We sell small camera aircraft and spares from an online catalogue to film crews, media schools and hobby pilots. They want a guarded 2.5 inch FPV filming quadcopter, flown with goggles, that they can use indoors and close to people.

1. Volume: 300 a year.
2. Take-off mass: 245 g at most with pack and cameras, to stay clear of the 250 g legal class limit.
3. Power: our customers' 14.8 V, 650 mAh four-cell pack, 61 x 31 x 18.5 mm, 74 g, XT30 plug. It should fly for 3.6 minutes at an average of 150 W.
4. Recording camera: a stripped action camera of 25 g at most with its filter, fed with 5 V. Its lens sits on an 18.8 x 15.8 mm plate; its board is 33 x 50 mm. It takes push-on filters with a 17.5 mm rubber bore.
5. The recording lens tilts from level to 30 degrees up without tools, and stays put through a 10 g jolt.
6. Pilot camera: 19 mm wide, M2 side threads, adjustable from level to 30 degrees up. Its video unit is two 29 mm boards with holes on a 25.5 mm square.
7. A wall met from any side touches a guard before a blade. The aircraft flies on after a touch at 1 m/s.
8. With antennas fitted it goes into a case compartment 220 x 220 x 105 mm.
9. Customers can change a propeller or a guard with hand tools and no soldering.
10. Cost: 110 dollars at most for parts, without cameras, video unit and pack.

We have mills, lathes, a router, a laser cutter, filament printers and an electronics bench. Outside suppliers do sheet metal, moulding, casting, circuit boards, rubber, springs and finishing.

## Design

**What 245 g and 150 W allow**

Positions are in millimetres from the aircraft's centre: nose to -y, left to +x, z from the floor.

- Weight is 0.245 x 9.81 = 2.4 N, or 0.6 N a rotor in hover.
- I expect 30,000 rpm in hover and 50,000 at full throttle. Thrust goes with speed squared: 0.6 x (50/30)² = 1.7 N a rotor, 2.8 times the weight in all.
- The pack holds 14.8 x 0.65 = 9.6 Wh, which is 3.8 minutes at 150 W.
- A 10 g jolt puts 7.3 N on the pack's mounting and 2.1 N on a lens assembly of about 21 g.

**Guards, pack and sheet: the choices that mass, height and cost settle**

| Choice | Taken | Alternative | Why it loses |
|---|---|---|---|
| Blade guard | Two flat hoops on posts, about 3.5 g each | Four ducts, 15 high with a 1 mm wall | 4 x 2π x 35 x 15 x 1 mm³ is 17 g in PETG. The estimate of 244 g would pass 245 g. |
| Pack | Crosswise on top | Under the body | The aircraft is 92 high; 18.5 more breaks the 105 limit. |
| | | Lengthwise on top | Behind the lens braces it would run to about y 46, into the two raised antennas. |
| Guards, bottom plate | Carbon laminate | Phenolic laminate | It saves 16.4 cm³ x (1.6 - 1.4) = 3.3 g and most of the sheet's cost, but bears about a fifth, and these pieces take a wall's touch. |
| Top plate, braces | Phenolic laminate | Carbon laminate | The sheet costs several times as much, and 1.2 g more would bring the estimate past 245 g. |
| Printed pieces | PETG | TPU | TPU survives crashes better, but reamed hinge bores stretch in it and the lens can shake. |

**Four rotors round a narrow body**

The motors stand at (±57, -35) and (±53.5, 35.5). Propellers on one side are 70.6 apart, which leaves 7 mm between discs. Between left and right discs there are 50 mm in front and 43 behind. Two board stacks side by side would need 63, so they lie in line: the flight board in front, the video unit behind. The recording camera's boards hang above them from the top plate.

The bottom plate is 2.5 thick with arms 5 wide. Full thrust, taken over the whole 53 mm to an arm's root, gives 1.7 x 53 / (5 x 2.5² / 6) = 17 MPa, without counting the side struts.

Each guard is a 3.1 x 2 band with two lobes, open toward the body. Its inner radius of 34.4 clears the blade tips by 2.7. The tips run at about z 20, within the guard's 19.5 to 21.5. One outline, turned over, serves both sides.

Standoffs 25 long carry the top plate. A flange on each holds a guard's eye 15 above the deck, so the guards need no inner posts.

**Direct drive**

A front rotor, with the centre of mass slightly forward, carries 0.66 N in hover. That takes about 6 W of ideal power, or 12 W at half efficiency: 12 / 3,142 rad/s = 3.8 mN m. A catalogue 1106 motor of 4,500 rpm per volt gives 8.5 mN m lasting at 4 A and 15 at 7 A, where the flight board caps it. Full throttle needs 3.8 x 2.8 = 11 mN m, so it is for bursts only. There is no reducer. Two 2 x 5 x 2.5 ball bearings in each motor carry the rotor.

**A lens that stays where it is set**

The lens holder is hinged at its foot. Its centre of mass lies about 14 from the hinge, so a 10 g jolt gives 2.1 N x 14 mm = 29 N mm. Friction of the holder's lugs on the hinge knuckle alone, at a radius of 1.6, would need about 45 N of clamp on each side, which PETG loses by creep. I add two slotted braces, clamped by M3 thumbscrews. At level, the worst position, the brace line passes 9.3 from the hinge: 29 / 9.3 / 2 = 1.6 N of friction each, or 8 N of clamp at a coefficient of 0.2. Fingers give that easily.

The thumbscrews travel from 18 to 25 from the brace pivots, inside a slot that runs from 7 to 27.5. Flats on the hinge knuckle stop the lens at 0 and 35 degrees. Eight ribs on the holder, 18.0 across, grip the filter's 17.5 liner.

The pilot camera hangs between two cheeks on the front standoffs. Its own side screws clamp it.

**Pieces and how they are made**

| Pieces | Material | Process | What it asks of the shape |
|---|---|---|---|
| Bottom plate, 2 guards | Carbon laminate | Routed | Flat outlines, inside corners of 1 mm or more; film under the flight board, as carbon conducts |
| Top plate, 2 braces | Phenolic laminate | Routed | Flat outlines, inside corners of 1 mm or more |
| 6 guard posts, 4 standoffs, 2 thumbscrews | Aluminium 7075-T6 | Turned, anodised | Round, worked along one axis |
| Front mount, lens holder, sensor cover, brace feet, cheeks, antenna holder | PETG | Filament printed | A flat face to start from; hinge and standoff bores reamed |
| Flight, carrier and extension boards | FR4 | Etched, reflowed | On the flight board, wires end in plated holes |
| Battery pad; insulator | Foam; PET | Laser cut | Flat, self-adhesive |

At 300 a year no piece repays a mould. Motors, propellers, antennas, strap, warning label, grommets, inserts and all other screws are bought.

**Wires**

- Three wires from each motor lie along its arm under tape and are soldered to the flight board.
- The pack plugs in by XT30 under the strap. A 470 uF capacitor sits across the supply pads.
- The carrier, receiver and video harnesses have plugs at their far ends. Their near ends are soldered before the flight board goes on. The film leaves the carbon bare round the grommets, so the wire ends at the board's corners, one of them at pack voltage, are cut flush underneath and varnished.
- The lens ribbon has a loop and the pilot camera's cable a bow, so that both can tilt.
- There is no fuse or switch, since either could drop the aircraft from the air. Unplugging isolates it.

**Order of assembly and service**

1. Motors, posts and standoffs go on the bottom plate.
2. Then come the insulator, receiver, flight board and capacitor; the motor wires are soldered and taped.
3. The guards slide down to the standoffs' flanges.
4. The antenna holder, video unit and pilot camera follow.
5. The top plate comes as a unit with the camera boards, braces and warning label.
6. Front mount, lens, propellers, strap and pack finish it.

A propeller comes off with two M2 screws. A guard needs the four top-plate screws, the front two reached with the lens tilted fully up, and its three post screws; then the print on each of its two standoffs slides up.

**Check against the brief**

| Need | Verdict |
|---|---|
| 300 a year | Met: no piece needs a mould |
| 245 g | Not shown: estimate 244 g with 23.8 g of recording camera and filter, but 245.2 g with the 25 g allowed. At least 0.2 g must come off before release, and the first aircraft be weighed |
| 3.6 minutes at 150 W | Missed: 3.8 on nominal energy, but only 3.1 with a fifth kept in the pack |
| Recording camera and filter | Camera met: 5 V from the carrier board. Filter grip to be tested, as it varies with the print |
| Lens tilt, 10 g | Tilt met: 0 to 35 degrees by hand. Hold to be tested: 8 N of clamp needed on each side |
| Pilot camera, video unit | Met: 6.5 down to 35 up; holes on the 25.5 square |
| Guard before blade | Met: guards reach at least 5.8 beyond the tips |
| Touch at 1 m/s | To be tested, and the main doubt |
| Case 220 x 220 x 105 | Met: 189 x 192 x 92 with antennas |
| Changes without soldering | Propeller met. Guard to be tested, for slack in the antenna leads |
| 110 dollars | Not costed, so the parts must be priced before release; one guard outline and printing without moulds serve it, but carbon sheet for the guards and bottom plate weighs against it |

Weak spots to settle or watch:

- The guards and bottom plate are carbon because phenolic of the same section would bear about a fifth as much. A touch at 1 m/s brings 0.245 x 1² / 2 = 0.12 J, and I have no sum to show that even carbon takes it. To stop within the 2.7 between band and blade tips, yielding like a spring, the guard and its posts must bear a peak of about 2 x 0.12 / 0.0027 = 89 N; their stress and bend under that have to be worked out first. The aircraft can't be sold for flying until it passes the touch test.
- The hoops don't stop fingers from above or below, and grilles over and under four propellers would have at most 1 / 8 = 0.1 g each, too flimsy to hold a finger off the blades. A yellow label of 32 x 6.5 on the top plate, behind the pack, therefore warns that the blades cut. The manual opens with the same warning and tells users to keep hands and faces clear until the motors are disarmed and the blades stand still. That doesn't protect bystanders, so the hazard stays open, and I ask the buyer: what may be left out to free mass for grilles that hold a finger off?
- Four motors at 9 A would draw 36 A through a 30 A plug. A setting loaded into every flight board with its firmware caps each motor at 7 A, 28 A for the four and 29 A with the electronics; full throttle needs 11 / 2.1 = 5.2 A.
- The centre of mass lies about 3.5 ahead of the rotors' middle by estimate, so the front motors work harder.
- The flight board's temperature under load must be measured on the first aircraft.
- With a fifth kept in the pack it flies 3.1 minutes, not 3.6. A pack of 150 x 0.06 / 0.8 = 11.3 Wh would weigh some 12 g more and pass 245 g, so I ask the buyer: will 3.1 minutes do?

The model that follows keeps the 9.6 Wh pack, so it doesn't have the full flight time; that waits for the buyer's answer.

design.py (build123d, millimetres) builds the pieces and their assembly, and ends with product, the parts list, where each made piece names the folder of its shop programs. Its other words: bodies: what moves as one, the first standing still; joins: how the copies of a body hold; joints: a tree, each at 0 in the pose drawn; holds_by: the pair that keeps a setting, or hand, or load; stops: copies that meet at the end of a range; loops: pins that close a linkage; cables: drawn only; order: each copy with the way it comes from, and how far; show: about six seconds of the product at work; along: threaded on before the wire is fixed; in_place: wound, tied or threaded where it sits; yearly: how many are made in a year; spec: the ratings, loads, sizes and flows of such a product; drives: what moves each axis; tools: tool points with their payload; balances: it walks, flies, swims or balances. Part 1 of 2:

FILE: design.py
"""Guarded 2.5 inch FPV filming quadcopter. The nose points to -y, the aircraft's left is +x."""

import math

from build123d import *


UP = (Align.CENTER, Align.CENTER, Align.MIN)
DOWN = (Align.CENTER, Align.CENTER, Align.MAX)
SIDES = (1, -1)

# Screws: those that end in metal go in with thread lock, but for the propellers', whose polycarbonate it would crack; these have a dry nylon patch
M2, M2_PITCH, M2_CLEAR = 2, 0.4, 2.2
M3, M3_PITCH, M3_CLEAR = 3, 0.5, 3.2
CAP_HEAD_D, CAP_HEAD_H, BUTTON_HEAD_D, BUTTON_HEAD_H = 3.8, 2, 3.5, 1.1
PRESS_NUT_D, PRESS_NUT_L, PRESS_NUT_RIM, PRESS_NUT_RIM_T = 3.2, 2, 4.2, 0.6  # the shank is knurled
INSERT_M2, INSERT_M3 = (3, 3), (4, 4)  # outside, length
MOTOR_SCREW_L, PROP_SCREW_L, PILOT_SCREW_L, WASHER_D, WASHER_T = 4.5, 6, 5, 5, 0.3

# Levels: the aircraft stands on the heads of its bottom screws
PLATE_T, SHEET_T = 2.5, 2
POST_D, POST_L, STANDOFF_L = 3.5, 15, 25
POST_THREAD, POST_DRILLED, POST_EDGE = 5.6, 7.5, 0.15
FLANGE_D, FLANGE_T = 4.5, 0.8  # on each standoff, under the guard's eye
PLATE_Z = CAP_HEAD_H
DECK = PLATE_Z + PLATE_T
GUARD_Z = DECK + POST_L
GUARD_TOP = GUARD_Z + SHEET_T
TOP_Z = DECK + STANDOFF_L
ROOF = TOP_Z + SHEET_T

# Plan of the left half
FRONT_MOTOR, REAR_MOTOR = (57, -35), (53.5, 35.5)
FRONT_POST, WAIST_POST, REAR_POST = (81.5, -62), (75, -0.5), (79.3, 63.3)
FRONT_STANDOFF, REAR_STANDOFF = (13.2, -50), (15, 36)
POSTS, STANDOFFS = (FRONT_POST, WAIST_POST, REAR_POST), (FRONT_STANDOFF, REAR_STANDOFF)
STACK_PITCH, FLIGHT_Y, VIDEO_Y = 25.5, -27, 17  # the 25.5 mm square of whoop-size boards

# Bottom plate
ARM_W, STRUT_W, MOTOR_PAD_R, POST_PAD_R, BODY_PAD_R, ROUTED_R = 5, 3, 7.2, 2.4, 2.8, 1
FRONT_ARM_ROOT, REAR_ARM_ROOT = (12, -11), (12, 3)
FRONT_STRUT_ROOT, FRONT_STRUT_TIP, FRONT_STRUT_W = (12, -41), (55, -34.5), 3.5
REAR_STRUT_TIP = (47, 32.5)
CROTCH_X, CROTCH_R = 20, 9
NOSE_Y, NOSE_R, TAIL_Y = -43.5, 10, 35  # the bays between the standoffs
PLATE_WINDOWS, WINDOW_R = [(FLIGHT_Y, 17, 19), (VIDEO_Y, 17, 20)], 4  # y, width, length
MOTOR_PCD, CLIP_RELIEF_D = 9, 4.6  # the motor foot: four M2 on a 9 mm circle

# Guard
LOBE_R, BAND_W, REAR_LOBE_STRETCH = 34.4, 3.1, 2.5
GUARD_PAD_R, GUARD_EYE_R, GUARD_EYE_D = 2.7, 3, 3.6
TAIL_CENTRE, TAIL_R = (56.5, -20.3), 49
WAIST_CENTRE, WAIST_R = (94, -1), 12

# Top plate
TOP_PAD_R, TOP_HALF_W = 3.2, 19
FRONT_HANGER, MID_HANGER, REAR_HANGER = (19, -28), (13.5, -5), (15.5, 24)
HANGERS = (FRONT_HANGER, MID_HANGER, REAR_HANGER)
FOOT_SCREW = (17, -19)
RIBBON_WINDOW = (-28, 19, 12)  # y, width, length
TOP_WINDOWS = [(1, 18, 12), (14.5, 18, 8)]  # y, width, length
STRAP_SLOT = (14.5, 2.4)

# Motor, bought complete and balanced: 11 x 6 stator, nine slots, twelve magnets; heights from its foot
BASE_D, BASE_T, BASE_LUG_D = 8, 2, 4
TUBE_D, TUBE_TOP, TUBE_BORE, SEAT_D = 6, 9.2, 4.2, 6.8
BEARING_BORE, BEARING_D, BEARING_W = 2, 5, 2.5  # MR52ZZ
STATOR_D, STATOR_H, STATOR_Z, SLOTS = 11, 6, 3, 9
RING_D, RING_BORE, RING_Z, RING_H = 14, 13, 2.5, 7.2
MAGNETS, MAGNET_T, MAGNET_H, MAGNET_ARC, COMB_TOOTH = 12, 0.85, 6, 25, (0.35, 0.48, 0.8)
BELL_RIM, BELL_SPIGOT, BELL_RECESS_D, BELL_RECESS, BELL_H, BELL_HUB_D = 0.6, 0.6, 12.2, 0.2, 2.6, 8
SPOKES, SPOKE_W, VENT_RADII, VENT_CORNER = 5, 1, (3.9, 6), 0.5
BELL_Z = RING_Z + RING_H
PROP_Z = BELL_Z + BELL_H
JOURNAL_D, STUD_D, STUD_L, SHAFT_TAIL = BEARING_BORE - 0.005, 1.5, 3.6, 1.4
SHOULDER_D, SHOULDER_T, END_FLOAT = 2.6, 0.4, 0.1
GROOVE_D, GROOVE_W, CLIP_T, SHIM_D, SHIM_T = 1.5, 0.44, 0.4, 3, 0.2  # for a DIN 6799 clip
SEAT_Z, STUD_ROOT, CLIP_Z = BELL_Z + BELL_RECESS, PROP_Z - 0.3, -END_FLOAT - SHIM_T - CLIP_T
PRESS, RING_PRESS, REAMED_GRIP, LINER_GRIP = 0.01, 0.02, 0.03, 0.5  # interference on the diameter
LEAD_IN, PRINTED_LEAD_IN = 0.15, 0.5

# Propeller, bought: 2.5 inch, 1.5 mm bore, two M2 screws 5 mm apart
HUB_D, HUB_H, HUB_DRAFT, PROP_SCREWS, BLADES = 9, 4, 0.7, 5, 3
BLADE_CAMBER = 0.04
AEROFOIL = [(0, 0), (0.25, 0.53), (0.5, 0.88), (0.7, 1), (0.88, 0.82), (0.97, 0.47)]  # share of the chord from the trailing edge, share of the thickness
BLADE_ROWS = [  # radius; leading edge y, z; trailing edge y, z; thickness, and that of the trailing edge
    (3, 2, 3, -2, 1, 1.6, 0.3),
    (6, 3.2, 3.3, -3.3, 0.7, 1.25, 0.25),
    (10, 4.7, 3.6, -4.6, 0.6, 0.95, 0.2),
    (14, 5.5, 3.7, -4.4, 0.7, 0.85, 0.2),
    (19, 5.3, 3.7, -3.1, 1.3, 0.7, 0.2),
    (24, 4.4, 3.7, -2.1, 2, 0.55, 0.2),
    (28, 3.1, 3.6, -1.9, 2.5, 0.45, 0.2),
    (30.3, 1.8, 3.5, -1.8, 2.8, 0.35, 0.2),
    (31.7, 0.1, 3.2, -1.6, 2.9, 0.25, 0.2),
]
ROOT_ROWS = [  # the blend into the hub; its middle rows follow the hub's curve
    (2.6, 3, 3, -3, 1.1, 2.2, 1.4),
    (4.4, 3, 3.1, -3.1, 0.9, 2.1, 1.1),
    (5.3, 2.9, 3.2, -3, 0.8, 1.55, 0.5),
    (6.4, 2.6, 3.15, -2.6, 1.1, 0.9, 0.2),
]

# Recording lens: holder sizes run forward along the lens, and upward, from its hinge
HINGE, LENS_TILT, LENS_MOST = (-39.5, 37.5), 11, 35
MOUNT_T, MOUNT_PAD_R, MOUNT_REAR, MOUNT_SINK = 2, 3.4, -37, 0.8
KNUCKLE_W, KNUCKLE_R, KNUCKLE_CHIN, KNUCKLE_HEEL = 8, 4, 3.5, 2.7  # its flats end the tilt
LUG_R, LUG_T, PRINT_PLAY = 3, 3, 0.25
LUG_X = KNUCKLE_W / 2 + PRINT_PLAY
PIVOT_BORE, PIVOT_BOSS = M2 + 0.03, 4.4  # hinge and brace pivots are reamed, and drawn tight on nylon washers
HOLDER_W, HOLDER_FRONT, HOLDER_TOP, LENS_H = 22, 8.5, 22, 13
LENS_BORE, SPIGOT_D, SPIGOT_L = 14.4, 17.2, 3.5
SPIGOT_RIBS, RIB_R = 8, 1  # they bed into the filter's liner
THUMB_AT, THUMB_PAD_H = (5, 16), 7
COVER_T, COVER_TOP, SENSOR_PLATE, SENSOR_SCREWS = 2.6, 23.4, (18.8, 15.8, 1.2), (15, 12)
TAPPING_D, TAPPING_L, TAPPING_PILOT = 2.2, 8, (1.9, 6)
FILTER_D, FILTER_L, GLASS_D, GLASS_SEAT_D = 24.5, 7.5, 18, 16.6
LINER_BORE, LINER_D, LINER_L = 17.5, 20, 4  # the rubber ring by which the filter grips
BRACE_X, BRACE_PIVOT, BRACE_L, BRACE_W, BRACE_SLOT = 12.7, (-25.3, 38), 33.2, 8.4, (7, 27.5)
FOOT_T, FOOT_R, FOOT_LUG_T = 2.4, 3.3, 2
FOOT_PIVOT = (BRACE_X + SHEET_T - FOOT_SCREW[0], BRACE_PIVOT[0] - FOOT_SCREW[1], BRACE_PIVOT[1] - ROOF)  # from the foot's screw
THUMB_D, THUMB_H, THUMB_L, THUMB_RELIEF, THUMB_EDGE = 8, 6, 6, (2.3, 1.1), 0.3
KNURL_TEETH, KNURL_DEPTH, KNURL_TWIST = 20, 0.25, 50

# Pilot camera
PILOT_PIVOT, PILOT_TILT, PILOT_RANGE = (-44.3, 19.5), 5, [-11.5, 30]
PILOT_W, PILOT_FRONT, PILOT_BACK, PILOT_LENS_D, PILOT_PUPIL_D, PILOT_NOSE = 19, 3, 8, 18.3, 7.6, 10.5
CHEEK_T, CHEEK_H, CHEEK_R, SLEEVE_R, SLEEVE_BORE = 2.2, 3, 2.5, 3.2, POST_D - REAMED_GRIP  # reamed after printing, where TPU would stretch

# Antennas: root, bearing, elevation, length
VIDEO_AERIAL = ((-8.4, 37, 23.1), 125, 60, 62)
STEEP_AERIAL = ((4.7, 37, 22.8), 70.5, 68, 74)
LOW_AERIAL = ((9.6, 39.8, 7.6), 83.5, -1.5, 80)
STEM_D, AERIAL_CAP, ROD_D, ROD_SLEEVE, STEM_EDGE = 3.7, (16.6, 16.5), 2.9, (3.3, 36), 0.25
AERIAL_LEG, AERIAL_LEG_SIZE, AERIAL_LEG_L, AERIAL_BAR_R = (9.9, 42.5), (7, 7.2), 18, 5
STEM_BUSH, ROD_BUSH, BUSH_L = (3.5, 5.5), (2.5, 4.5), 5  # silicone tube as sold: bore, outside
STEM_SOCKET, ROD_SOCKET = 5.2, 4.4  # they squeeze its wall by a fifth; a TPU holder would grip without it
NUT_SOCKET_R = 3.6  # the bar leaves room for a socket on the video unit's rear nuts
FUNNEL, AERIAL_LEAD_HOLE = 1, 2.4  # each socket's floor stops bush and antenna, and its square hole passes the lead's plug
UFL = (2, 1.2)  # a mated U.FL plug: diameter, height

# Boards
FLIGHT_SIZE, FLIGHT_T, GROMMET_HOLE = (34, 35), 1.2, 3
GROMMET_D, GROMMET_BELOW, GROMMET_ABOVE = 4.5, 2, 3  # the nuts stand above the USB socket
FILM_T = 0.125  # insulates the plate under the flight board
FLIGHT_Z = DECK + GROMMET_BELOW
FLIGHT_TOP = FLIGHT_Z + FLIGHT_T
PHASE_HOLE, PHASE_PITCH, PHASE_INSET, LEAD_HOLE, CAPACITOR_HOLE, SIGNAL_HOLE, USB_Y = 1.1, 3.9, 1.25, 2.2, 0.8, 0.6, 6.1
SIDE_ROW, REAR_ROW = FLIGHT_SIZE[0] / 2 - PHASE_INSET, FLIGHT_SIZE[1] / 2 - PHASE_INSET
PHASE_PADS = {  # on the flight board; the rear row's outer ones stand ahead of the grommets
    **{f"front {name}": [(side * SIDE_ROW, -0.6 - PHASE_PITCH * k) for k in range(3)] for name, side in (("left", 1), ("right", -1))},
    **{f"rear {name}": [(side * PHASE_PITCH * (2.5 - k), REAR_ROW if k else 11.15) for k in range(3)] for name, side in (("left", 1), ("right", -1))}}
LEAD_PADS = [(-15, 3.6), (-15, 8.6)]  # plus, minus
CAPACITOR_PADS = [(-12.6, 6.6), (-12.6, 8.5)]
SIGNAL_PADS = {  # at three corners; each harness has a plug at its other end
    "video": [(-16, -11.4 - 1.4 * k) for k in range(4)], "carrier": [(9 + 1.4 * k, REAR_ROW) for k in range(4)], "receiver": [(-9 - 1.4 * k, REAR_ROW) for k in range(4)]}
CAPACITOR, CAPACITOR_LEGS, CAPACITOR_AT = (10, 16), 5, (6, -31.5, 15)
CUSHION, CUSHION_AT = (4, 7.5, 4), (7.9, -27.6)  # on a bare patch of the flight board
VIDEO_SIZE, VIDEO_T, VIDEO_FOOT, VIDEO_GAP = 29, 1, 3, 6
VIDEO_Z = DECK + VIDEO_FOOT
RECEIVER, RECEIVER_Y, RECEIVER_PLUG, RECEIVER_SOCKETS = (18, 11, 3), -3.5, (6, 3, 1.5), [(3, 4), (7, 4)]
VIDEO_SOCKET = (-4, 12)  # for the antenna
CARRIER_PAD_R, CARRIER_T, CARRIER_DROP = 3, 1, 5
CARRIER_WINDOW = (10, 18, 22)  # y, width, length
CARRIER_PLUG = (15.2, -16)  # under the carrier's left edge
CARRIER_TOP = TOP_Z - CARRIER_DROP
CARRIER_Z = CARRIER_TOP - CARRIER_T
MAIN_W, MAIN_Y, MAIN_T, PLUG_GAP = 33, (-30, 20), 1, 1.5
SHIELD, SHIELD_Y, MAIN_PLUG_Y = (17, 16, 1), -11, -22.5  # on the main board's underside
THERMAL_PAD_T = 0.75  # as sold; the shield squeezes it by a third
MAIN_Z = CARRIER_TOP + PLUG_GAP
EXTENSION_SIZE, EXTENSION_T, EXTENSION_SCREW = (20, 10), 0.8, (7, -27)
EXTENSION_Z = MAIN_Z + MAIN_T + PLUG_GAP

# Battery and strap
PAD_SIZE, PAD_T, PAD_Y = (36, 34), 2, 9.5  # it covers the press nuts under the pack
LABEL_SIZE, LABEL_T, LABEL_Y = (32, 6.5), 0.1, 30.5  # the blade warning, between battery pad and rear screws
PACK, PACK_END, PACK_AT = (61, 31, 18.5), (18, 13, 0.4), (0, 7.5, ROOF + PAD_T)
XT30_W, XT30_T, XT30_HALF, XT30_NOSE, XT30_LIP, XT30_SLANT = 10.2, 5.2, 8.5, 5.5, 1.2, 20  # the XT30 housing
XT30_PINS, XT30_PIN_D = 5, 2  # the XT30's poles
PACK_FRONT, PACK_REAR, PACK_TOP = PACK_AT[1] - PACK[1] / 2, PACK_AT[1] + PACK[1] / 2, PACK_AT[2] + PACK[2]
XT30_AT = (0.5, PACK_FRONT - XT30_T / 2, 47.5)
STRAP_W, STRAP_T = 12, 1.2
STRAP_FRONT, STRAP_REAR = PACK_FRONT - XT30_T - STRAP_T / 2, PACK_REAR + STRAP_T / 2
BUCKLE_AT, BUCKLE_SPAN, BUCKLE_WIRE = (-3.5, 56.5), 5, 1.4
TAPE_W, TAPE_T, PHASE_WIRE, RIBBON_CORE = 8, 0.2, 1.1, 0.4
RIBBON_LOOP = [(-31.5, 36.4), (-27, 36.4), (-22.5, 36.8), (-20.2, 35), (-21.4, 32.8), (-24, 31.6)]  # y, z


def both(*points):
    """Each point of the left half, and its twin on the right."""
    return [(side * x, y) for x, y in points for side in SIDES]


def stack(y):
    """The four screws of a board whose middle lies at y."""
    return both((STACK_PITCH / 2, y - STACK_PITCH / 2), (STACK_PITCH / 2, y + STACK_PITCH / 2))


def bearing_of(a, b):
    return math.degrees(math.atan2(b[1] - a[1], b[0] - a[0]))


def polar(r, angle):
    return r * math.cos(math.radians(angle)), r * math.sin(math.radians(angle))


def belt(circles):
    """The face inside a belt laid anticlockwise round circles (x, y, r); a negative r bends it inward."""
    runs = []
    for (x0, y0, r0), (x1, y1, r1) in zip(circles, circles[1:] + circles[:1]):
        way = math.atan2(y1 - y0, x1 - x0) - math.asin((r1 - r0) / math.hypot(x1 - x0, y1 - y0))
        out = Vector(math.sin(way), -math.cos(way))
        runs.append((Vector(x0, y0) + out * r0, Vector(x1, y1) + out * r1))
    edges = []
    for (a, b), (c, _) in zip(runs, runs[1:] + runs[:1]):
        edges += [Edge.make_line(a, b), Edge.make_tangent_arc(b, b - a, c)]
    return Face(Wire(edges))


def symmetric(half):
    """Circles for a belt: those of the left half from nose to tail, then their twins back again."""
    return half + [(-x, y, r) for x, y, r in reversed(half) if x]


def corners(sketch):
    """The vertices at which a sketch's outline kinks."""
    found, ends = [], [(e.position_at(t), e.tangent_at(t)) for e in sketch.edges() for t in (0, 1)]
    for vertex in sketch.vertices():
        ways = [way for point, way in ends if math.dist(tuple(point), tuple(vertex)) < 1e-4]
        if len(ways) == 2 and ways[0].cross(ways[1]).length > 0.02:
            found.append(vertex)
    return found


def turned(profile):
    """The half section (r, z) of a round piece, for revolving about z."""
    return Face(Wire.make_polygon([(r, 0, z) for r, z in profile]))


def aimed(aerial):
    """The plane at an antenna's root, with z along the antenna."""
    root, heading, elevation, _ = aerial
    flat, rise = polar(1, elevation)
    return Plane(root, z_dir=(*polar(flat, heading), rise))


def on_lens(forward, up):
    """(y, z) of a point of the lens holder."""
    (a, b), (c, d) = polar(forward, 180 - LENS_TILT), polar(up, 90 - LENS_TILT)
    return HINGE[0] + a + c, HINGE[1] + b + d


ARMS = [(FRONT_MOTOR, FRONT_ARM_ROOT), (REAR_MOTOR, REAR_ARM_ROOT)]
MOTOR_SCREWS = [(x + dx, y + dy) for (x, y), root in ARMS for k in range(4) for dx, dy in [polar(MOTOR_PCD / 2, bearing_of((x, y), root) + 45 + 90 * k)]]
NOSE_BAY = (0, NOSE_Y - NOSE_R, -NOSE_R)
THUMB = on_lens(*THUMB_AT)
BRACE_ANGLE = bearing_of(BRACE_PIVOT, THUMB)


# ---------------------------------------------------------------- plates

def make_bottom_plate():
    struts = [(*arm, ARM_W) for arm in ARMS] + [(FRONT_STRUT_ROOT, FRONT_STRUT_TIP, FRONT_STRUT_W)]
    struts += [(a, b, STRUT_W) for a, b in ((REAR_STANDOFF, REAR_STRUT_TIP), (FRONT_MOTOR, FRONT_POST), (FRONT_MOTOR, WAIST_POST), (REAR_MOTOR, WAIST_POST), (REAR_MOTOR, REAR_POST))]
    body = belt(symmetric([NOSE_BAY, (*FRONT_STANDOFF, BODY_PAD_R), (*REAR_STANDOFF, BODY_PAD_R), (7, TAIL_Y + 6, -6)]))
    with BuildPart() as plate:
        with BuildSketch() as outline:
            for a, b, width in struts:
                with Locations(Location(((a[0] + b[0]) / 2, (a[1] + b[1]) / 2), bearing_of(a, b))):
                    Rectangle(math.dist(a, b), width)
            with Locations(FRONT_MOTOR, REAR_MOTOR):
                Circle(MOTOR_PAD_R)
            with Locations(*POSTS):
                Circle(POST_PAD_R)
            mirror(about=Plane.YZ)
            add(body)
            Polygon((-CROTCH_X, -15), (CROTCH_X, -15), (CROTCH_X, 9), (-CROTCH_X, 9), align=None)
            fillet([v for v in corners(outline) if abs(abs(v.X) - CROTCH_X) < 1e-6], CROTCH_R)
            fillet(corners(outline), ROUTED_R)
            for y, width, length in PLATE_WINDOWS:
                with Locations((0, y)):
                    RectangleRounded(width, length, WINDOW_R, mode=Mode.SUBTRACT)
        extrude(amount=PLATE_T)
        with Locations(*both(*POSTS, *STANDOFFS, *MOTOR_SCREWS), *stack(FLIGHT_Y), *stack(VIDEO_Y)):
            Hole(M2_CLEAR / 2)
        with Locations(*both(FRONT_MOTOR, REAR_MOTOR)):
            Hole(CLIP_RELIEF_D / 2)
    return plate.part


def make_guard():
    """Two lobes, open toward the body; turned over, it serves the other side."""
    outer = LOBE_R + BAND_W
    stretched = (REAR_MOTOR[0], REAR_MOTOR[1] + REAR_LOBE_STRETCH)
    outline = belt([
        (*FRONT_STANDOFF, GUARD_EYE_R), (*TAIL_CENTRE, TAIL_R + BAND_W), (*FRONT_MOTOR, outer), (*FRONT_POST, GUARD_PAD_R), (*FRONT_MOTOR, outer),
        (*WAIST_CENTRE, -WAIST_R), (*REAR_MOTOR, outer), (*stretched, outer), (*REAR_POST, GUARD_PAD_R), (*stretched, outer), (*REAR_STANDOFF, GUARD_EYE_R),
        (*stretched, -LOBE_R), (*REAR_MOTOR, -LOBE_R), (*WAIST_POST, GUARD_PAD_R), (*FRONT_MOTOR, -LOBE_R), (*TAIL_CENTRE, -TAIL_R)])
    with BuildPart() as guard:
        extrude(outline, amount=SHEET_T, dir=(0, 0, 1))
        with Locations(*POSTS):
            Hole(M2_CLEAR / 2)
        with Locations(*STANDOFFS):
            Hole(GUARD_EYE_D / 2)
    return guard.part


def make_top_plate():
    outline = belt(symmetric([
        NOSE_BAY, (*FRONT_STANDOFF, TOP_PAD_R), (22, -44, -6), (FRONT_HANGER[0] - 1, FRONT_HANGER[1], 4.5), (TOP_HALF_W + 10, -11, -10),
        (TOP_HALF_W - 4, REAR_HANGER[1], 4), (*REAR_STANDOFF, TOP_PAD_R), (7, TAIL_Y + 6, -6)]))
    with BuildPart() as plate:
        with BuildSketch():
            add(outline)
            for y, width, length in (RIBBON_WINDOW, *TOP_WINDOWS):
                with Locations((0, y)):
                    RectangleRounded(width, length, 2, mode=Mode.SUBTRACT)
            with Locations((0, STRAP_FRONT), (0, STRAP_REAR)):
                SlotOverall(*STRAP_SLOT, mode=Mode.SUBTRACT)
        extrude(amount=SHEET_T, dir=(0, 0, 1))
        with Locations(*both(*STANDOFFS, FOOT_SCREW)):
            Hole(M2_CLEAR / 2)
        with Locations(*both(*HANGERS)):
            Hole(PRESS_NUT_D / 2)
    return plate.part


def make_brace():
    """A slotted link, with its pivot at the origin."""
    with BuildPart() as brace:
        with BuildSketch():
            with Locations((BRACE_L / 2, 0)):
                SlotCenterToCenter(BRACE_L, BRACE_W)
            with Locations((sum(BRACE_SLOT) / 2, 0)):
                SlotCenterToCenter(BRACE_SLOT[1] - BRACE_SLOT[0], M3_CLEAR, mode=Mode.SUBTRACT)
        extrude(amount=SHEET_T)
        Hole(PIVOT_BORE / 2)
        with Locations((BRACE_L, 0)):
            Hole(M3_CLEAR / 2)
    return brace.part


# ---------------------------------------------------------------- turned pieces

def pillar(length, flange=0):
    """A round post, tapped M2 from both ends. flange: the height at which it carries the guard."""
    with BuildPart() as post:
        Cylinder(POST_D / 2, length, align=UP)
        chamfer(post.edges().filter_by(GeomType.CIRCLE), POST_EDGE)
        if flange:
            with Locations((0, 0, flange)):
                Cylinder(FLANGE_D / 2, FLANGE_T, align=DOWN)
        with Locations(Plane.XY.offset(length), Plane((0, 0, 0), z_dir=(0, 0, -1))):
            Cylinder(M2 / 2, POST_THREAD, align=DOWN, mode=Mode.SUBTRACT)
            Cylinder((M2 - M2_PITCH) / 2, POST_DRILLED, align=DOWN, mode=Mode.SUBTRACT)
    return post.part


def make_guard_post():
    return pillar(POST_L)


def make_standoff():
    return pillar(STANDOFF_L, POST_L)


def make_thumbscrew():
    """Diamond-knurled head above z = 0, M3 thread below it."""
    head, shank, neck = THUMB_D / 2, M3 / 2, THUMB_RELIEF[0] / 2
    groove = Face(Wire.make_polygon([(head - KNURL_DEPTH, 0), (head + 0.1, -0.3), (head + 0.1, 0.3)]))
    with BuildPart() as screw:
        revolve(turned([
            (0, THUMB_H), (head - THUMB_EDGE, THUMB_H), (head, THUMB_H - THUMB_EDGE), (head, THUMB_EDGE), (head - THUMB_EDGE, 0), (neck, 0),
            (neck, -THUMB_RELIEF[1]), (shank, -THUMB_RELIEF[1]), (shank, THUMB_EDGE - THUMB_L), (shank - THUMB_EDGE, -THUMB_L), (0, -THUMB_L)]), Axis.Z)
        for hand in SIDES:
            with PolarLocations(0, KNURL_TEETH):
                add(Solid.extrude_linear_with_rotation(groove, (0, 0, 0), (0, 0, THUMB_H), hand * KNURL_TWIST), mode=Mode.SUBTRACT)
    return screw.part


# ---------------------------------------------------------------- motor and propeller

def make_motor_base():
    """Four tapped lugs and the bearing tube; the leads leave along +x."""
    seat = (BEARING_D - PRESS) / 2
    with BuildPart() as base:
        with BuildSketch() as foot:
            Circle(BASE_D / 2)
            with PolarLocations(0, 2, start_angle=45, angular_range=180):
                SlotCenterToCenter(MOTOR_PCD, BASE_LUG_D)
            fillet(corners(foot), 0.8)
            Circle(SEAT_D / 2, mode=Mode.SUBTRACT)
        extrude(amount=BASE_T)
        chamfer(base.faces().sort_by(Axis.Z)[-1].outer_wire().edges(), 0.3)
        revolve(turned([
            (seat + LEAD_IN, 0), (SEAT_D / 2, 0), (SEAT_D / 2, STATOR_Z), (TUBE_D / 2, STATOR_Z),
            (TUBE_D / 2, TUBE_TOP), (seat + LEAD_IN, TUBE_TOP), (seat, TUBE_TOP - LEAD_IN), (seat, TUBE_TOP - BEARING_W),
            (TUBE_BORE / 2, TUBE_TOP - BEARING_W), (TUBE_BORE / 2, BEARING_W), (seat, BEARING_W), (seat, LEAD_IN)]), Axis.Z)
        with PolarLocations(MOTOR_PCD / 2, 4, start_angle=45):
            Hole(M2 / 2)
    return base.part


def make_bell_cap():
    """The spoked top of the rotor, with a comb that spaces the magnets; z = 0 lies on the ring's edge."""
    bore, spigot = BEARING_BORE / 2, (RING_BORE + RING_PRESS) / 2
    with BuildPart() as cap:
        revolve(turned([
            (bore, BELL_RECESS + LEAD_IN), (bore + LEAD_IN, BELL_RECESS), (BELL_RECESS_D / 2, BELL_RECESS), (BELL_RECESS_D / 2, -BELL_SPIGOT), (spigot, -BELL_SPIGOT),
            (spigot, 0), (RING_D / 2, 0), (RING_D / 2, BELL_RIM), (BELL_HUB_D / 2, BELL_H), (bore, BELL_H)]), Axis.Z)
        with BuildSketch() as vents:
            Circle(VENT_RADII[1])
            Circle(VENT_RADII[0], mode=Mode.SUBTRACT)
            with PolarLocations(RING_D / 4, SPOKES):
                Rectangle(RING_D / 2, SPOKE_W, mode=Mode.SUBTRACT)
            fillet(corners(vents), VENT_CORNER)
        extrude(amount=BELL_H, mode=Mode.SUBTRACT)
        with Locations((0, 0, -BELL_SPIGOT)), PolarLocations((BELL_RECESS_D + RING_BORE) / 4, MAGNETS, start_angle=MAGNET_ARC / 2 + 180 / MAGNETS):
            Box(*COMB_TOOTH, align=DOWN)
        with GridLocations(PROP_SCREWS, 0, 2, 1):
            Hole(M2 / 2)
    return cap.part


def make_flux_ring():
    bore, r = RING_BORE / 2, RING_D / 2
    with BuildPart() as ring:
        revolve(turned([(bore, 0), (r - LEAD_IN, 0), (r, LEAD_IN), (r, RING_H), (bore + LEAD_IN, RING_H), (bore, RING_H - LEAD_IN)]), Axis.Z)
    return ring.part


def make_motor_shaft():
    """The cap is pressed onto its shoulder; z = 0 lies at the motor's foot."""
    r, seat, stud, groove, shoulder = JOURNAL_D / 2, (BEARING_BORE + PRESS) / 2, STUD_D / 2, GROOVE_D / 2, SHOULDER_D / 2
    edge, top = LEAD_IN, PROP_Z + STUD_L
    with BuildPart() as shaft:
        revolve(turned([
            (0, -SHAFT_TAIL), (r - edge, -SHAFT_TAIL), (r, edge - SHAFT_TAIL), (r, CLIP_Z), (groove, CLIP_Z), (groove, CLIP_Z + GROOVE_W), (r, CLIP_Z + GROOVE_W),
            (r, SEAT_Z - SHOULDER_T), (shoulder, SEAT_Z - SHOULDER_T), (shoulder, SEAT_Z), (seat, SEAT_Z), (seat, STUD_ROOT - edge), (seat - edge, STUD_ROOT),
            (stud, STUD_ROOT), (stud, top - edge), (stud - edge, top), (0, top)]), Axis.Z)
    return shaft.part


def make_stator_core():
    with BuildPart() as core:
        with BuildSketch():
            Circle(STATOR_D / 2)
            Circle(STATOR_D / 2 - 0.5, mode=Mode.SUBTRACT)
            with PolarLocations(STATOR_D / 2, SLOTS, start_angle=180 / SLOTS):
                Rectangle(2, 0.8, mode=Mode.SUBTRACT)
            with PolarLocations(STATOR_D / 2 - 1.3, SLOTS):
                Rectangle(2, 1.1)
            Circle(TUBE_D / 2 + 0.55)
            Circle(TUBE_D / 2 + 0.02, mode=Mode.SUBTRACT)
        extrude(amount=STATOR_H)
    return core.part


def make_winding():
    """A coil on each tooth, and the wires that link them."""
    start, length, overhang = TUBE_D / 2 + 0.65, 1.15, 0.6
    with BuildPart() as winding:
        with BuildSketch(*[Plane((*polar(start, a), STATOR_H / 2), x_dir=(*polar(1, a + 90), 0), z_dir=(*polar(1, a), 0)) for a in range(0, 360, 360 // SLOTS)]):
            RectangleRounded(2.4, STATOR_H + 2 * overhang, 0.9)
            Rectangle(1.1, STATOR_H, mode=Mode.SUBTRACT)
        extrude(amount=length)
        with BuildSketch(Plane.XY.offset(-0.45)):
            Circle(start + 0.75)
            Circle(start + 0.35, mode=Mode.SUBTRACT)
        extrude(amount=0.35)
    return winding.part


def make_magnet():
    outer = RING_BORE / 2
    with BuildPart() as magnet:
        revolve(turned([(outer - MAGNET_T, 0), (outer, 0), (outer, MAGNET_H), (outer - MAGNET_T, MAGNET_H)]), Axis.Z, MAGNET_ARC)
    return magnet.part


def bearing_ring(r, gap):
    """One ring of a ball bearing, from radius r to the ball track; the inner one carries the balls"""
    track, middle = (BEARING_BORE + BEARING_D) / 4 + gap, BEARING_W / 2
    with BuildPart() as ring:
        revolve(turned([(r, 0), (track, 0), (track, middle - 0.5), (track + 0.3, middle - 0.3), (track + 0.3, middle + 0.3), (track, middle + 0.5), (track, BEARING_W), (r, BEARING_W)]), Axis.Z)
    return ring.part


def make_outer_ring():
    return bearing_ring(BEARING_D / 2, 0.02)


def make_inner_ring():
    return bearing_ring(BEARING_BORE / 2, -0.02)


def make_clip():
    """DIN 6799, size 1.5."""
    with BuildPart() as clip:
        with BuildSketch():
            Circle(2)
            Circle(GROOVE_D / 2, mode=Mode.SUBTRACT)
            Rectangle(2, 1.28, align=(Align.MIN, Align.CENTER), mode=Mode.SUBTRACT)
        extrude(amount=CLIP_T)
    return clip.part


def blade_line(row, share, hand):
    """A point of a blade's camber line, from 0 at the trailing edge to 1 at the leading edge."""
    r, lead_y, lead_z, trail_y, trail_z, *_ = row
    y, arch = trail_y + share * (lead_y - trail_y), 4 * share * (1 - share) * BLADE_CAMBER * math.hypot(lead_y - trail_y, lead_z - trail_z)
    return Vector(math.sqrt(r ** 2 - y ** 2) if row in ROOT_ROWS[1:-1] else r, hand * y, trail_z + share * (lead_z - trail_z) + arch)


def blade_section(row, hand):
    """A cambered aerofoil with a round nose."""
    thickness, edge = row[5:]
    skin = lambda way: [blade_line(row, share, hand) + (0, 0, way * (part * thickness + max(0, 1 - 2 * share) * edge * (1 - part)) / 2) for share, part in AEROFOIL]
    points, steps = [*skin(1), blade_line(row, 1, hand), *reversed(skin(-1))], [math.sqrt(1 - share) for share, _ in AEROFOIL]
    return Wire([Edge.make_spline(points, parameters=[*(-t for t in steps), 0, *reversed(steps)]), Edge.make_line(points[-1], points[0])])


def propeller(hand):
    """hand: 1 lifts when it turns anticlockwise from above, -1 clockwise."""
    with BuildPart() as blade:
        for rows in (BLADE_ROWS, ROOT_ROWS):
            add(Solid.make_loft([blade_section(row, hand) for row in rows]))
    with BuildPart() as prop:
        Cone(HUB_D / 2, HUB_D / 2 - HUB_H * math.tan(math.radians(HUB_DRAFT)), HUB_H, align=UP, rotation=(0, 0, 60))
        with PolarLocations(0, BLADES):
            add(blade.part)
        Hole(STUD_D / 2 + 0.025)
        with GridLocations(PROP_SCREWS, 0, 2, 1):
            Hole(M2 / 2 + 0.05)
    return prop.part


def make_propeller_ccw():
    return propeller(1)


def make_propeller_cw():
    return propeller(-1)


# ---------------------------------------------------------------- printed pieces

def make_front_mount():
    """Lies on the top plate's nose and carries the lens hinge; z = 0 is its underside."""
    y, z = HINGE[0], HINGE[1] - ROOF
    crest = KNUCKLE_R * math.tan(math.radians(LENS_MOST / 2))
    heel = Vector(y + crest, z + KNUCKLE_R) + Vector(polar(crest + KNUCKLE_HEEL, -LENS_MOST))
    outline = belt(symmetric([(0, NOSE_BAY[1], NOSE_BAY[2] + 0.2), (*FRONT_STANDOFF, MOUNT_PAD_R), (5, MOUNT_REAR - 3, 3)]))
    with BuildPart() as mount:
        extrude(outline, amount=MOUNT_T, dir=(0, 0, 1))
        with BuildSketch(Plane.YZ):
            Polygon((y - KNUCKLE_CHIN, 0), (heel.X, 0), (heel.X, heel.Y), (y + crest, z + KNUCKLE_R), (y - KNUCKLE_CHIN, z + KNUCKLE_R), align=None)
        extrude(amount=KNUCKLE_W / 2, both=True)
        with Locations(Plane.YZ), Locations((y, z)):
            Hole(INSERT_M2[0] / 2)
        with Locations(*[(*at, MOUNT_T) for at in both(FRONT_STANDOFF)]):
            CounterBoreHole(M2_CLEAR / 2, BUTTON_HEAD_D / 2 + 0.2, MOUNT_SINK)
    return mount.part


def make_lens_holder():
    """x runs along the hinge, y upward and z forward along the lens."""
    with BuildPart() as rib:
        Cylinder(RIB_R, SPIGOT_L - PRINTED_LEAD_IN, align=UP)
        chamfer(rib.edges().sort_by(Axis.Z)[-1], PRINTED_LEAD_IN)
    with BuildPart() as holder:
        with BuildSketch(Plane.XY.offset(-LUG_R)):
            with Locations((0, (KNUCKLE_R + HOLDER_TOP) / 2)):
                RectangleRounded(HOLDER_W, HOLDER_TOP - KNUCKLE_R, 1)
        extrude(amount=LUG_R + HOLDER_FRONT)
        with Locations((0, LENS_H, HOLDER_FRONT)):
            Cylinder(SPIGOT_D / 2, SPIGOT_L, align=UP)
        chamfer(holder.edges().filter_by(GeomType.CIRCLE).sort_by(Axis.Z)[-1], PRINTED_LEAD_IN)
        # ribs that grip the filter, each with a lead-in
        with Locations((0, LENS_H, HOLDER_FRONT)), PolarLocations((LINER_BORE + LINER_GRIP) / 2 - RIB_R, SPIGOT_RIBS, start_angle=180 / SPIGOT_RIBS):
            add(rib.part)
        # pads on which the braces slide
        with BuildSketch(Plane.XZ.offset(-THUMB_AT[1])):
            ramp = BRACE_X - HOLDER_W / 2
            Polygon((-BRACE_X, HOLDER_FRONT), (-BRACE_X, ramp), (-HOLDER_W / 2, 0), (HOLDER_W / 2, 0), (BRACE_X, ramp), (BRACE_X, HOLDER_FRONT), align=None)
        extrude(amount=THUMB_PAD_H / 2, both=True)
        # hinge lugs, whose bosses bear on the knuckle
        with BuildSketch(Plane.YZ.offset(LUG_X), Plane.YZ.offset(-LUG_X - LUG_T)) as lug:
            Polygon((-LUG_R, -LUG_R), (KNUCKLE_R, -LUG_R), (KNUCKLE_R, HOLDER_FRONT - 1), (-LUG_R, 1.5), align=None)
            fillet(lug.vertices().group_by(Axis.X)[0], 1.8)
        extrude(amount=LUG_T)
        Cylinder(KNUCKLE_R + 0.4, 2 * LUG_X, rotation=(0, 90, 0), mode=Mode.SUBTRACT)
        with Locations(*[Plane((side * LUG_X, 0, 0), z_dir=(-side, 0, 0)) for side in SIDES]):
            Cone(PIVOT_BOSS / 2 + 2 * PRINT_PLAY, PIVOT_BOSS / 2, PRINT_PLAY, align=UP)
        Cylinder(PIVOT_BORE / 2, HOLDER_W, rotation=(0, 90, 0), mode=Mode.SUBTRACT)
        with Locations((0, LENS_H)):
            Hole(LENS_BORE / 2)
        with Locations((0, LENS_H, -LUG_R)), GridLocations(*SENSOR_SCREWS, 2, 2):
            Cylinder(TAPPING_PILOT[0] / 2, TAPPING_PILOT[1], align=UP, mode=Mode.SUBTRACT)
        with Locations(*[Plane((side * BRACE_X, THUMB_AT[1], THUMB_AT[0]), z_dir=(side, 0, 0)) for side in SIDES]):
            Cylinder(INSERT_M3[0] / 2, INSERT_M3[1] + 0.5, align=DOWN, mode=Mode.SUBTRACT)
    return holder.part


def make_sensor_cover():
    """Clamps the sensor plate to the holder; the ribbon leaves by its open lower edge. z = 0 is its back."""
    width, height, depth = SENSOR_PLATE
    with BuildPart() as cover:
        with BuildSketch():
            with Locations((0, (KNUCKLE_R + COVER_TOP) / 2)):
                RectangleRounded(HOLDER_W, COVER_TOP - KNUCKLE_R, 1)
        extrude(amount=COVER_T)
        chamfer(cover.faces().sort_by(Axis.Z)[0].edges(), 0.5)
        with Locations((0, LENS_H + height / 2 + PRINT_PLAY, COVER_T)):
            Box(width + 2 * PRINT_PLAY, COVER_TOP, depth, align=(Align.CENTER, Align.MAX, Align.MAX), mode=Mode.SUBTRACT)
        with Locations((0, LENS_H)), GridLocations(*SENSOR_SCREWS, 2, 2):
            Hole(TAPPING_D / 2 + 0.1)
    return cover.part


def make_left_brace_foot():
    """Its screw stands at the origin."""
    x, y, z = FOOT_PIVOT
    with BuildPart() as foot:
        with BuildSketch():
            Circle(FOOT_R)
            Polygon((x, 0), (x, y - LUG_R), (x + FOOT_LUG_T, y - LUG_R), (FOOT_R - 0.5, -1), align=None)
            with Locations(Vector(FRONT_HANGER) - Vector(FOOT_SCREW)):  # room for the rim of the carrier's press nut
                Circle(PRESS_NUT_RIM / 2 + PRINT_PLAY, mode=Mode.SUBTRACT)
        extrude(amount=FOOT_T)
        with BuildSketch(Plane.YZ.offset(x)):
            with Locations((y, z)):
                Circle(LUG_R)
            with Locations((y, z / 2)):
                Rectangle(2 * LUG_R, z)
            with Locations((y, z)):
                Circle(PIVOT_BORE / 2, mode=Mode.SUBTRACT)
        extrude(amount=FOOT_LUG_T)
        Hole(PRESS_NUT_D / 2)
    return foot.part


def make_right_brace_foot():
    with BuildPart() as foot:
        add(mirror(make_left_brace_foot(), Plane.YZ, mode=Mode.PRIVATE))
    return foot.part


def make_left_cheek():
    """A collar on the standoff, which stops on the guard's eye and the flange under it, and a tab beside the pilot camera. z = 0 is the collar's underside."""
    x, y, z = PILOT_W / 2 - FRONT_STANDOFF[0], PILOT_PIVOT[0] - FRONT_STANDOFF[1], PILOT_PIVOT[1] - GUARD_TOP
    with BuildPart() as cheek:
        with BuildSketch():
            Circle(SLEEVE_R)
            Polygon((x, 0), (1, 0), (1, 2.5), (x + CHEEK_T, y + CHEEK_R), (x, y + CHEEK_R), align=None)
        extrude(amount=CHEEK_H)
        with BuildSketch(Plane.YZ.offset(x)):
            with Locations((y, z)):
                Circle(CHEEK_R)
            with Locations((y, z / 2)):
                Rectangle(2 * CHEEK_R, -z)
            with Locations((y, z)):
                Circle(M2_CLEAR / 2, mode=Mode.SUBTRACT)
        extrude(amount=CHEEK_T)
        with Locations(Plane.YZ.offset(x + CHEEK_T)), Locations((y, z)):  # room for the washer and the screw's head
            Cylinder(WASHER_D / 2 + PRINT_PLAY / 2, 2 * SLEEVE_R, align=UP, mode=Mode.SUBTRACT)
        with Locations(Plane((0, 0, 0), z_dir=(0, 0, -1))):
            CounterSinkHole(SLEEVE_BORE / 2, SLEEVE_BORE / 2 + PRINTED_LEAD_IN, counter_sink_angle=90)
    return cheek.part


def make_right_cheek():
    with BuildPart() as cheek:
        add(mirror(make_left_cheek(), Plane.YZ, mode=Mode.PRIVATE))
    return cheek.part


def make_antenna_holder():
    """A bar on the rear standoffs, between guards and top plate, with two slanted sockets and a leg for the low rod. Each antenna stops on its socket's floor"""
    x, y = REAR_STANDOFF
    nuts = [(*at, -NUT_SOCKET_R) for at in stack(VIDEO_Y)[:1:-1]]
    outline = belt([(x, y, GUARD_EYE_R), (*AERIAL_LEG, AERIAL_BAR_R), (-10.5, 40.2, AERIAL_BAR_R), (-x, y, GUARD_EYE_R), *nuts])
    with BuildPart() as holder:
        extrude(outline.moved(Pos(Z=GUARD_TOP)), amount=TOP_Z - GUARD_TOP, dir=(0, 0, 1))
        with BuildSketch(Plane.XY.offset(TOP_Z)):
            with Locations(AERIAL_LEG):
                RectangleRounded(*AERIAL_LEG_SIZE, 0.8, rotation=LOW_AERIAL[1])
        extrude(amount=GUARD_TOP - TOP_Z - AERIAL_LEG_L)
        for aerial, d in ((VIDEO_AERIAL, STEM_SOCKET), (STEEP_AERIAL, ROD_SOCKET), (LOW_AERIAL, ROD_SOCKET)):
            with Locations(aimed(aerial).offset(FUNNEL)):
                Cylinder(d / 2, 2 * BUSH_L, align=UP, mode=Mode.SUBTRACT)
                chamfer(holder.edges(Select.LAST).filter_by(GeomType.ELLIPSE), PRINTED_LEAD_IN)
                Cone(0, d / 2, d / 2, align=DOWN, mode=Mode.SUBTRACT)
                Box(AERIAL_LEAD_HOLE, AERIAL_LEAD_HOLE, BUSH_L, align=DOWN, mode=Mode.SUBTRACT)
        with Locations(*[Plane((*at, GUARD_TOP), z_dir=(0, 0, -1)) for at in both(REAR_STANDOFF)]):
            CounterSinkHole(SLEEVE_BORE / 2, SLEEVE_BORE / 2 + PRINTED_LEAD_IN, counter_sink_angle=90)
    return holder.part


# ---------------------------------------------------------------- boards, film and pad

def make_flight_board():
    """Flight controller and four speed controllers on one board."""
    with BuildPart() as board:
        with BuildSketch():
            RectangleRounded(*FLIGHT_SIZE, 2)
        extrude(amount=FLIGHT_T)
        for d, places in ((GROMMET_HOLE, stack(0)), (PHASE_HOLE, sum(PHASE_PADS.values(), [])), (SIGNAL_HOLE, sum(SIGNAL_PADS.values(), [])),
                          (LEAD_HOLE, LEAD_PADS), (CAPACITOR_HOLE, CAPACITOR_PADS)):
            with Locations(*places):
                Hole(d / 2)
    return board.part


def make_carrier_board():
    """Carries the recording camera's main board and makes its 5 V."""
    with BuildPart() as board:
        with BuildSketch():
            add(belt(symmetric([(*FRONT_HANGER, CARRIER_PAD_R), (REAR_HANGER[0] + CARRIER_PAD_R + 10, -14, -10), (*REAR_HANGER, CARRIER_PAD_R)])))
            with Locations((0, CARRIER_WINDOW[0])):
                RectangleRounded(*CARRIER_WINDOW[1:], 3, mode=Mode.SUBTRACT)
        extrude(amount=CARRIER_T, dir=(0, 0, 1))
        with Locations(*both(*HANGERS, EXTENSION_SCREW)):
            Hole(M2_CLEAR / 2)
    return board.part


def make_extension_board():
    """Turns the sensor ribbon's plug through a right angle"""
    with BuildPart() as board:
        with BuildSketch():
            RectangleRounded(*EXTENSION_SIZE, 1.5)
        extrude(amount=EXTENSION_T)
        with Locations(*both((EXTENSION_SCREW[0], 0))):
            Hole(M2_CLEAR / 2)
    return board.part


def make_insulator():
    """Self-adhesive film under the flight board, clear of its grommets"""
    y, width, length = PLATE_WINDOWS[0]
    with BuildPart() as film:
        with BuildSketch():
            with Locations((0, y)):
                Rectangle(*FLIGHT_SIZE)
                RectangleRounded(width, length, WINDOW_R, mode=Mode.SUBTRACT)
                with GridLocations(STACK_PITCH + GROMMET_D, STACK_PITCH + GROMMET_D, 2, 2):
                    RectangleRounded(2 * GROMMET_D + 0.6, 2 * GROMMET_D + 0.6, GROMMET_D / 2, mode=Mode.SUBTRACT)
            with Locations(NOSE_BAY[:2]):
                Circle(NOSE_R, mode=Mode.SUBTRACT)
        extrude(amount=FILM_T)
    return film.part


def make_battery_pad():
    with BuildPart() as pad:
        with BuildSketch():
            RectangleRounded(*PAD_SIZE, 3)
            with Locations((0, STRAP_REAR - STRAP_SLOT[1] / 2 - PAD_Y)):
                RectangleRounded(STRAP_SLOT[0], PAD_SIZE[1], 1, align=(Align.CENTER, Align.MIN), mode=Mode.SUBTRACT)
        extrude(amount=PAD_T)
    return pad.part


# ---------------------------------------------------------------- bought units

def make_warning_label():
    with BuildPart() as label:
        with BuildSketch():
            RectangleRounded(*LABEL_SIZE, 1)
        extrude(amount=LABEL_T)
    return label.part


def make_battery():
    """Four cells on edge under shrink film, which is open at both ends."""
    length, width, height = PACK
    with BuildPart() as pack:
        Box(length, width, height, align=UP)
        fillet(pack.edges().filter_by(Axis.Z), 5)
        fillet(pack.faces().filter_by(Axis.Z).edges(), 2)
        with Locations((0, 0, -0.6), (0, 0, height + 0.6)), GridLocations(0, width / 4, 1, 3):
            Cylinder(1, length - 14, rotation=(0, 90, 0), mode=Mode.SUBTRACT)
        with BuildSketch(*[Plane((side * length / 2, 0, height / 2), x_dir=(0, 1, 0), z_dir=(side, 0, 0)) for side in SIDES]):
            RectangleRounded(*PACK_END[:2], PACK_END[1] / 2 - 1)
        extrude(amount=-PACK_END[2] - 0.1, mode=Mode.SUBTRACT)
    return pack.part


def make_pack_end():
    """The fibre board that guards the cells' ends."""
    with BuildPart() as end:
        with BuildSketch():
            RectangleRounded(PACK_END[1], PACK_END[0], PACK_END[1] / 2 - 1)
        extrude(amount=PACK_END[2])
    return end.part

def make_strap():
    """Through the top plate, round pack and plug, through the buckle and back on itself."""
    (y, z), low = BUCKLE_AT, TOP_Z - STRAP_T / 2
    bars = [(y - BUCKLE_SPAN / 2, z), (y + BUCKLE_SPAN / 2, z)]
    top = PACK_TOP + STRAP_T / 2
    with BuildPart() as strap:
        with BuildSketch(Plane.YZ):
            with BuildLine():
                FilletPolyline(bars[0], (STRAP_FRONT, z), (STRAP_FRONT, low), (STRAP_REAR, low), (STRAP_REAR, top), (8, top), bars[1], radius=[4, 1.1, 1.1, 2.4, 5])
                offset(amount=STRAP_T / 2)
            make_face()
            with BuildLine():
                FilletPolyline((bars[1][0], z + 1), (11, z + 2), (19, z - 0.5), (STRAP_REAR, top - 0.2), radius=[16, 6])
                offset(amount=STRAP_T)
            make_face()
            with Locations(*bars):
                Circle(BUCKLE_WIRE / 2 + STRAP_T)
                Circle(BUCKLE_WIRE / 2, mode=Mode.SUBTRACT)
        extrude(amount=STRAP_W / 2, both=True)
    return strap.part


def make_buckle():
    with BuildPart() as buckle:
        with BuildSketch() as loop:
            SlotCenterToCenter(STRAP_W + 0.4, BUCKLE_SPAN + BUCKLE_WIRE)
            SlotCenterToCenter(STRAP_W + 0.4, BUCKLE_SPAN - BUCKLE_WIRE, mode=Mode.SUBTRACT)
        extrude(amount=BUCKLE_WIRE / 2, both=True)
        fillet(buckle.faces().filter_by(Axis.Z).edges(), BUCKLE_WIRE / 2 - 0.001)
    return buckle.part


def xt30_outline(inset):
    w, t, key = XT30_W / 2 - inset, XT30_T / 2 - inset, 1.4 - inset / 2
    return Face(Wire.make_polygon([(0, y, z) for y, z in ((-t, -w), (t, -w), (t, w - key), (t - key, w), (key - t, w), (-t, w - key))]))


def xt30_poles(x, d, length):
    """Two cylinders along x, one on each pole."""
    return [Cylinder(d / 2, length, rotation=(0, 90, 0), mode=Mode.PRIVATE).moved(Pos(x, 0, side * XT30_PINS / 2)) for side in SIDES]


def xt30_half(way):
    """The body of one half, along x: grip grooves on its flats, and a lip round the solder cups."""
    with BuildPart() as half:
        extrude(xt30_outline(0), amount=XT30_HALF, dir=(way, 0, 0))
        extrude(xt30_outline(0.6).moved(Pos(way * XT30_HALF)), amount=XT30_LIP, dir=(-way, 0, 0), mode=Mode.SUBTRACT)
        add(xt30_poles(way * XT30_HALF, 2.4, 2 * XT30_LIP))
        with Locations((way * XT30_HALF / 2, 0, -0.6)), GridLocations(1.2, XT30_T, 5, 2):
            Box(0.5, 0.4, XT30_W - 3.4, mode=Mode.SUBTRACT)
    return half.part


def make_xt30_socket():
    """The pack's half; it is plugged in along -x."""
    with BuildPart() as socket:
        add(xt30_half(1))
        extrude(xt30_outline(0.7), amount=XT30_NOSE, dir=(-1, 0, 0))
        add(xt30_poles(-XT30_NOSE / 2, XT30_PIN_D, XT30_NOSE), mode=Mode.SUBTRACT)
    return socket.part


def make_xt30_plug():
    with BuildPart() as plug:
        add(xt30_half(-1))
        extrude(xt30_outline(0.7), amount=XT30_NOSE, dir=(-1, 0, 0), mode=Mode.SUBTRACT)
        add(xt30_poles(-XT30_NOSE / 2, XT30_PIN_D, XT30_NOSE))
    return plug.part


def make_balance_plug():
    """JST XH, five ways at 2.5 mm; the wires leave along +y."""
    with BuildPart() as plug:
        Box(13.2, 7.6, 4)
        with Locations((0, 3.3, 0)):
            Box(14.8, 1, 4.6)
        with Locations((0, 0, 2.2)), GridLocations(9.5, 0, 2, 1):
            Box(0.8, 7.6, 0.6)
        with Locations((0, -3.8, 0)), GridLocations(2.5, 0, 5, 1):
            Box(1.2, 4, 1.2, mode=Mode.SUBTRACT)
    return plug.part


def make_pilot_camera():
    """x runs through its side threads, z forward along the lens."""
    lens, half = PILOT_LENS_D / 2, PILOT_W / 2
    with BuildPart() as camera:
        with Locations((0, 0, PILOT_FRONT)):
            Box(PILOT_W, PILOT_W, PILOT_FRONT + PILOT_BACK, align=DOWN)
        chamfer(camera.edges().filter_by(Axis.X).group_by(Axis.Z)[0], 3.5)
        chamfer(camera.edges().filter_by(Axis.X).group_by(Axis.Z)[-1], 1)
        revolve(turned([
            (0, PILOT_FRONT), (7.5, PILOT_FRONT), (7.5, 4.5), (lens, 5.8), (lens, PILOT_NOSE - 0.4), (lens - 0.4, PILOT_NOSE),
            (lens - 1.2, PILOT_NOSE), (lens - 1.2, PILOT_NOSE - 1.5), (0, PILOT_NOSE - 1.5)]), Axis.Z)
        with Locations(*[Plane((side * half, 0, 0), z_dir=(side, 0, 0)) for side in SIDES]):
            Cylinder(M2 / 2, 3.5, align=DOWN, mode=Mode.SUBTRACT)
        with Locations((0, 0, PILOT_FRONT)), GridLocations(PILOT_W - 4, PILOT_W - 4.6, 2, 2):  # the case's sunk screws
            Cylinder(1.1, 0.4, align=DOWN, mode=Mode.SUBTRACT)
            with PolarLocations(0, 2, angular_range=180):
                Box(1.4, 0.3, 0.8, align=DOWN, mode=Mode.SUBTRACT)
    return camera.part


def make_pilot_lens():
    r = PILOT_LENS_D / 2 - 1.2
    with BuildPart() as lens:
        with BuildSketch(Plane.XZ):
            with BuildLine():
                Polyline((0, 1.4), (0, 0), (r, 0), (r, 1.3), (r - 1.2, 1.3), (r - 1.2, 1), (PILOT_PUPIL_D / 2, 0.7))
                RadiusArc((PILOT_PUPIL_D / 2, 0.7), (0, 1.4), -11)
            make_face()
        revolve(axis=Axis.Z)
    return lens.part


def make_lens_module():
    """The recording camera's lens on its sensor plate."""
    width, height, thick = SENSOR_PLATE
    with BuildPart() as module:
        with BuildSketch():
            RectangleRounded(width, height, 1.8)
            with GridLocations(*SENSOR_SCREWS, 2, 2):
                Circle(TAPPING_D / 2 + 0.1, mode=Mode.SUBTRACT)
        extrude(amount=-thick)
        revolve(turned([(0, 0), (7, 0), (7, 6), (6, 6), (6, 11), (6.8, 11.5), (6.8, 15.5), (5.5, 15.5), (3, 16.3), (0, 16.5)]), Axis.Z)
    return module.part


def make_filter_ring():
    """Push-on ring with a milled grip; z = 0 is its back."""
    r = FILTER_D / 2
    with BuildPart() as ring:
        revolve(turned([
            (LINER_D / 2, 0), (r - 1.2, 0), (r - 1.2, 1.5), (r, 1.5), (r, 4.8), (r - 0.3, 4.8), (r - 0.3, 5.2), (r, 5.2), (r, 5.8), (r - 2.2, FILTER_L),
            (GLASS_D / 2, FILTER_L), (GLASS_D / 2, FILTER_L - 1.5), (GLASS_SEAT_D / 2, FILTER_L - 1.5), (GLASS_SEAT_D / 2, LINER_L), (LINER_D / 2, LINER_L)]), Axis.Z)
        with BuildSketch(Plane.XY.offset(1.5)):
            with PolarLocations(r, 72):
                Rectangle(0.45, 0.45, rotation=45)
        extrude(amount=3.3, mode=Mode.SUBTRACT)
        for z in (2.3, 3.15, 4):
            revolve(turned([(r - 0.25, z), (r + 0.1, z - 0.25), (r + 0.1, z + 0.25)]), Axis.Z, mode=Mode.SUBTRACT)
        with Locations((0, -GLASS_D / 2, FILTER_L)):  # index tick
            Box(0.3, 2, 0.4, mode=Mode.SUBTRACT)
    return ring.part


def make_filter_liner():
    return tube(LINER_BORE, LINER_D, LINER_L)


def make_filter_glass():
    with BuildPart() as glass:
        Cylinder(GLASS_D / 2, 1, align=UP)
    return glass.part


def make_main_board():
    """The recording camera's own board, with the bay in which its lens once sat. Shield and card slot face down, away from the strap"""
    with BuildPart() as board:
        with BuildSketch():
            with Locations((0, sum(MAIN_Y) / 2)):
                RectangleRounded(MAIN_W, MAIN_Y[1] - MAIN_Y[0], 2)
            with Locations((5, MAIN_Y[1])):
                SlotOverall(30, 17, rotation=90, mode=Mode.SUBTRACT)
        extrude(amount=MAIN_T)
        for x, y, *size in ((0, SHIELD_Y, *SHIELD), (-10, 10, 11, 13, 1.1), (12.5, -13, 5, 6, 1.1)):
            with Locations((x, y)):
                Box(*size, align=DOWN)
        with Locations(*both(MID_HANGER, EXTENSION_SCREW)):
            Hole(M2_CLEAR / 2)
    return board.part


def make_thermal_pad():
    """Leads the camera's heat from its shield into the carrier's copper"""
    with BuildPart() as pad:
        Box(SHIELD[0] - 2, SHIELD[1] - 1, THERMAL_PAD_T, align=UP)
    return pad.part


def video_board(parts):
    """A bare board of the video unit, with its parts (x, y, z, width, length, height)."""
    with BuildPart() as board:
        with BuildSketch():
            RectangleRounded(VIDEO_SIZE, VIDEO_SIZE, 3)
            with Locations(*stack(0)):
                Circle(2.3)
                Circle(M2_CLEAR / 2, mode=Mode.SUBTRACT)
        extrude(amount=VIDEO_T)
        for x, y, z, *size in parts:
            with Locations((x, y, z)):
                Box(*size, align=UP)
    return board


def make_video_lower_board():
    rows = [(12.8, 3.4 * k, VIDEO_T, 2.6, 2.4, 1.2) for k in range(-2, 3)] + [(-13.4, 2.2 * k - 3, VIDEO_T, 1.8, 1.4, 0.3) for k in range(-2, 4)]
    return video_board([(0, 0, VIDEO_T, 20, 20, 2), (0, 0, -1, 18, 18, 1), (-12.9, 7.5, VIDEO_T, 2.8, 3.6, 1.5), (-14.5, 7.5, VIDEO_T + 0.4, 0.8, 1.6, 0.8), *rows]).part
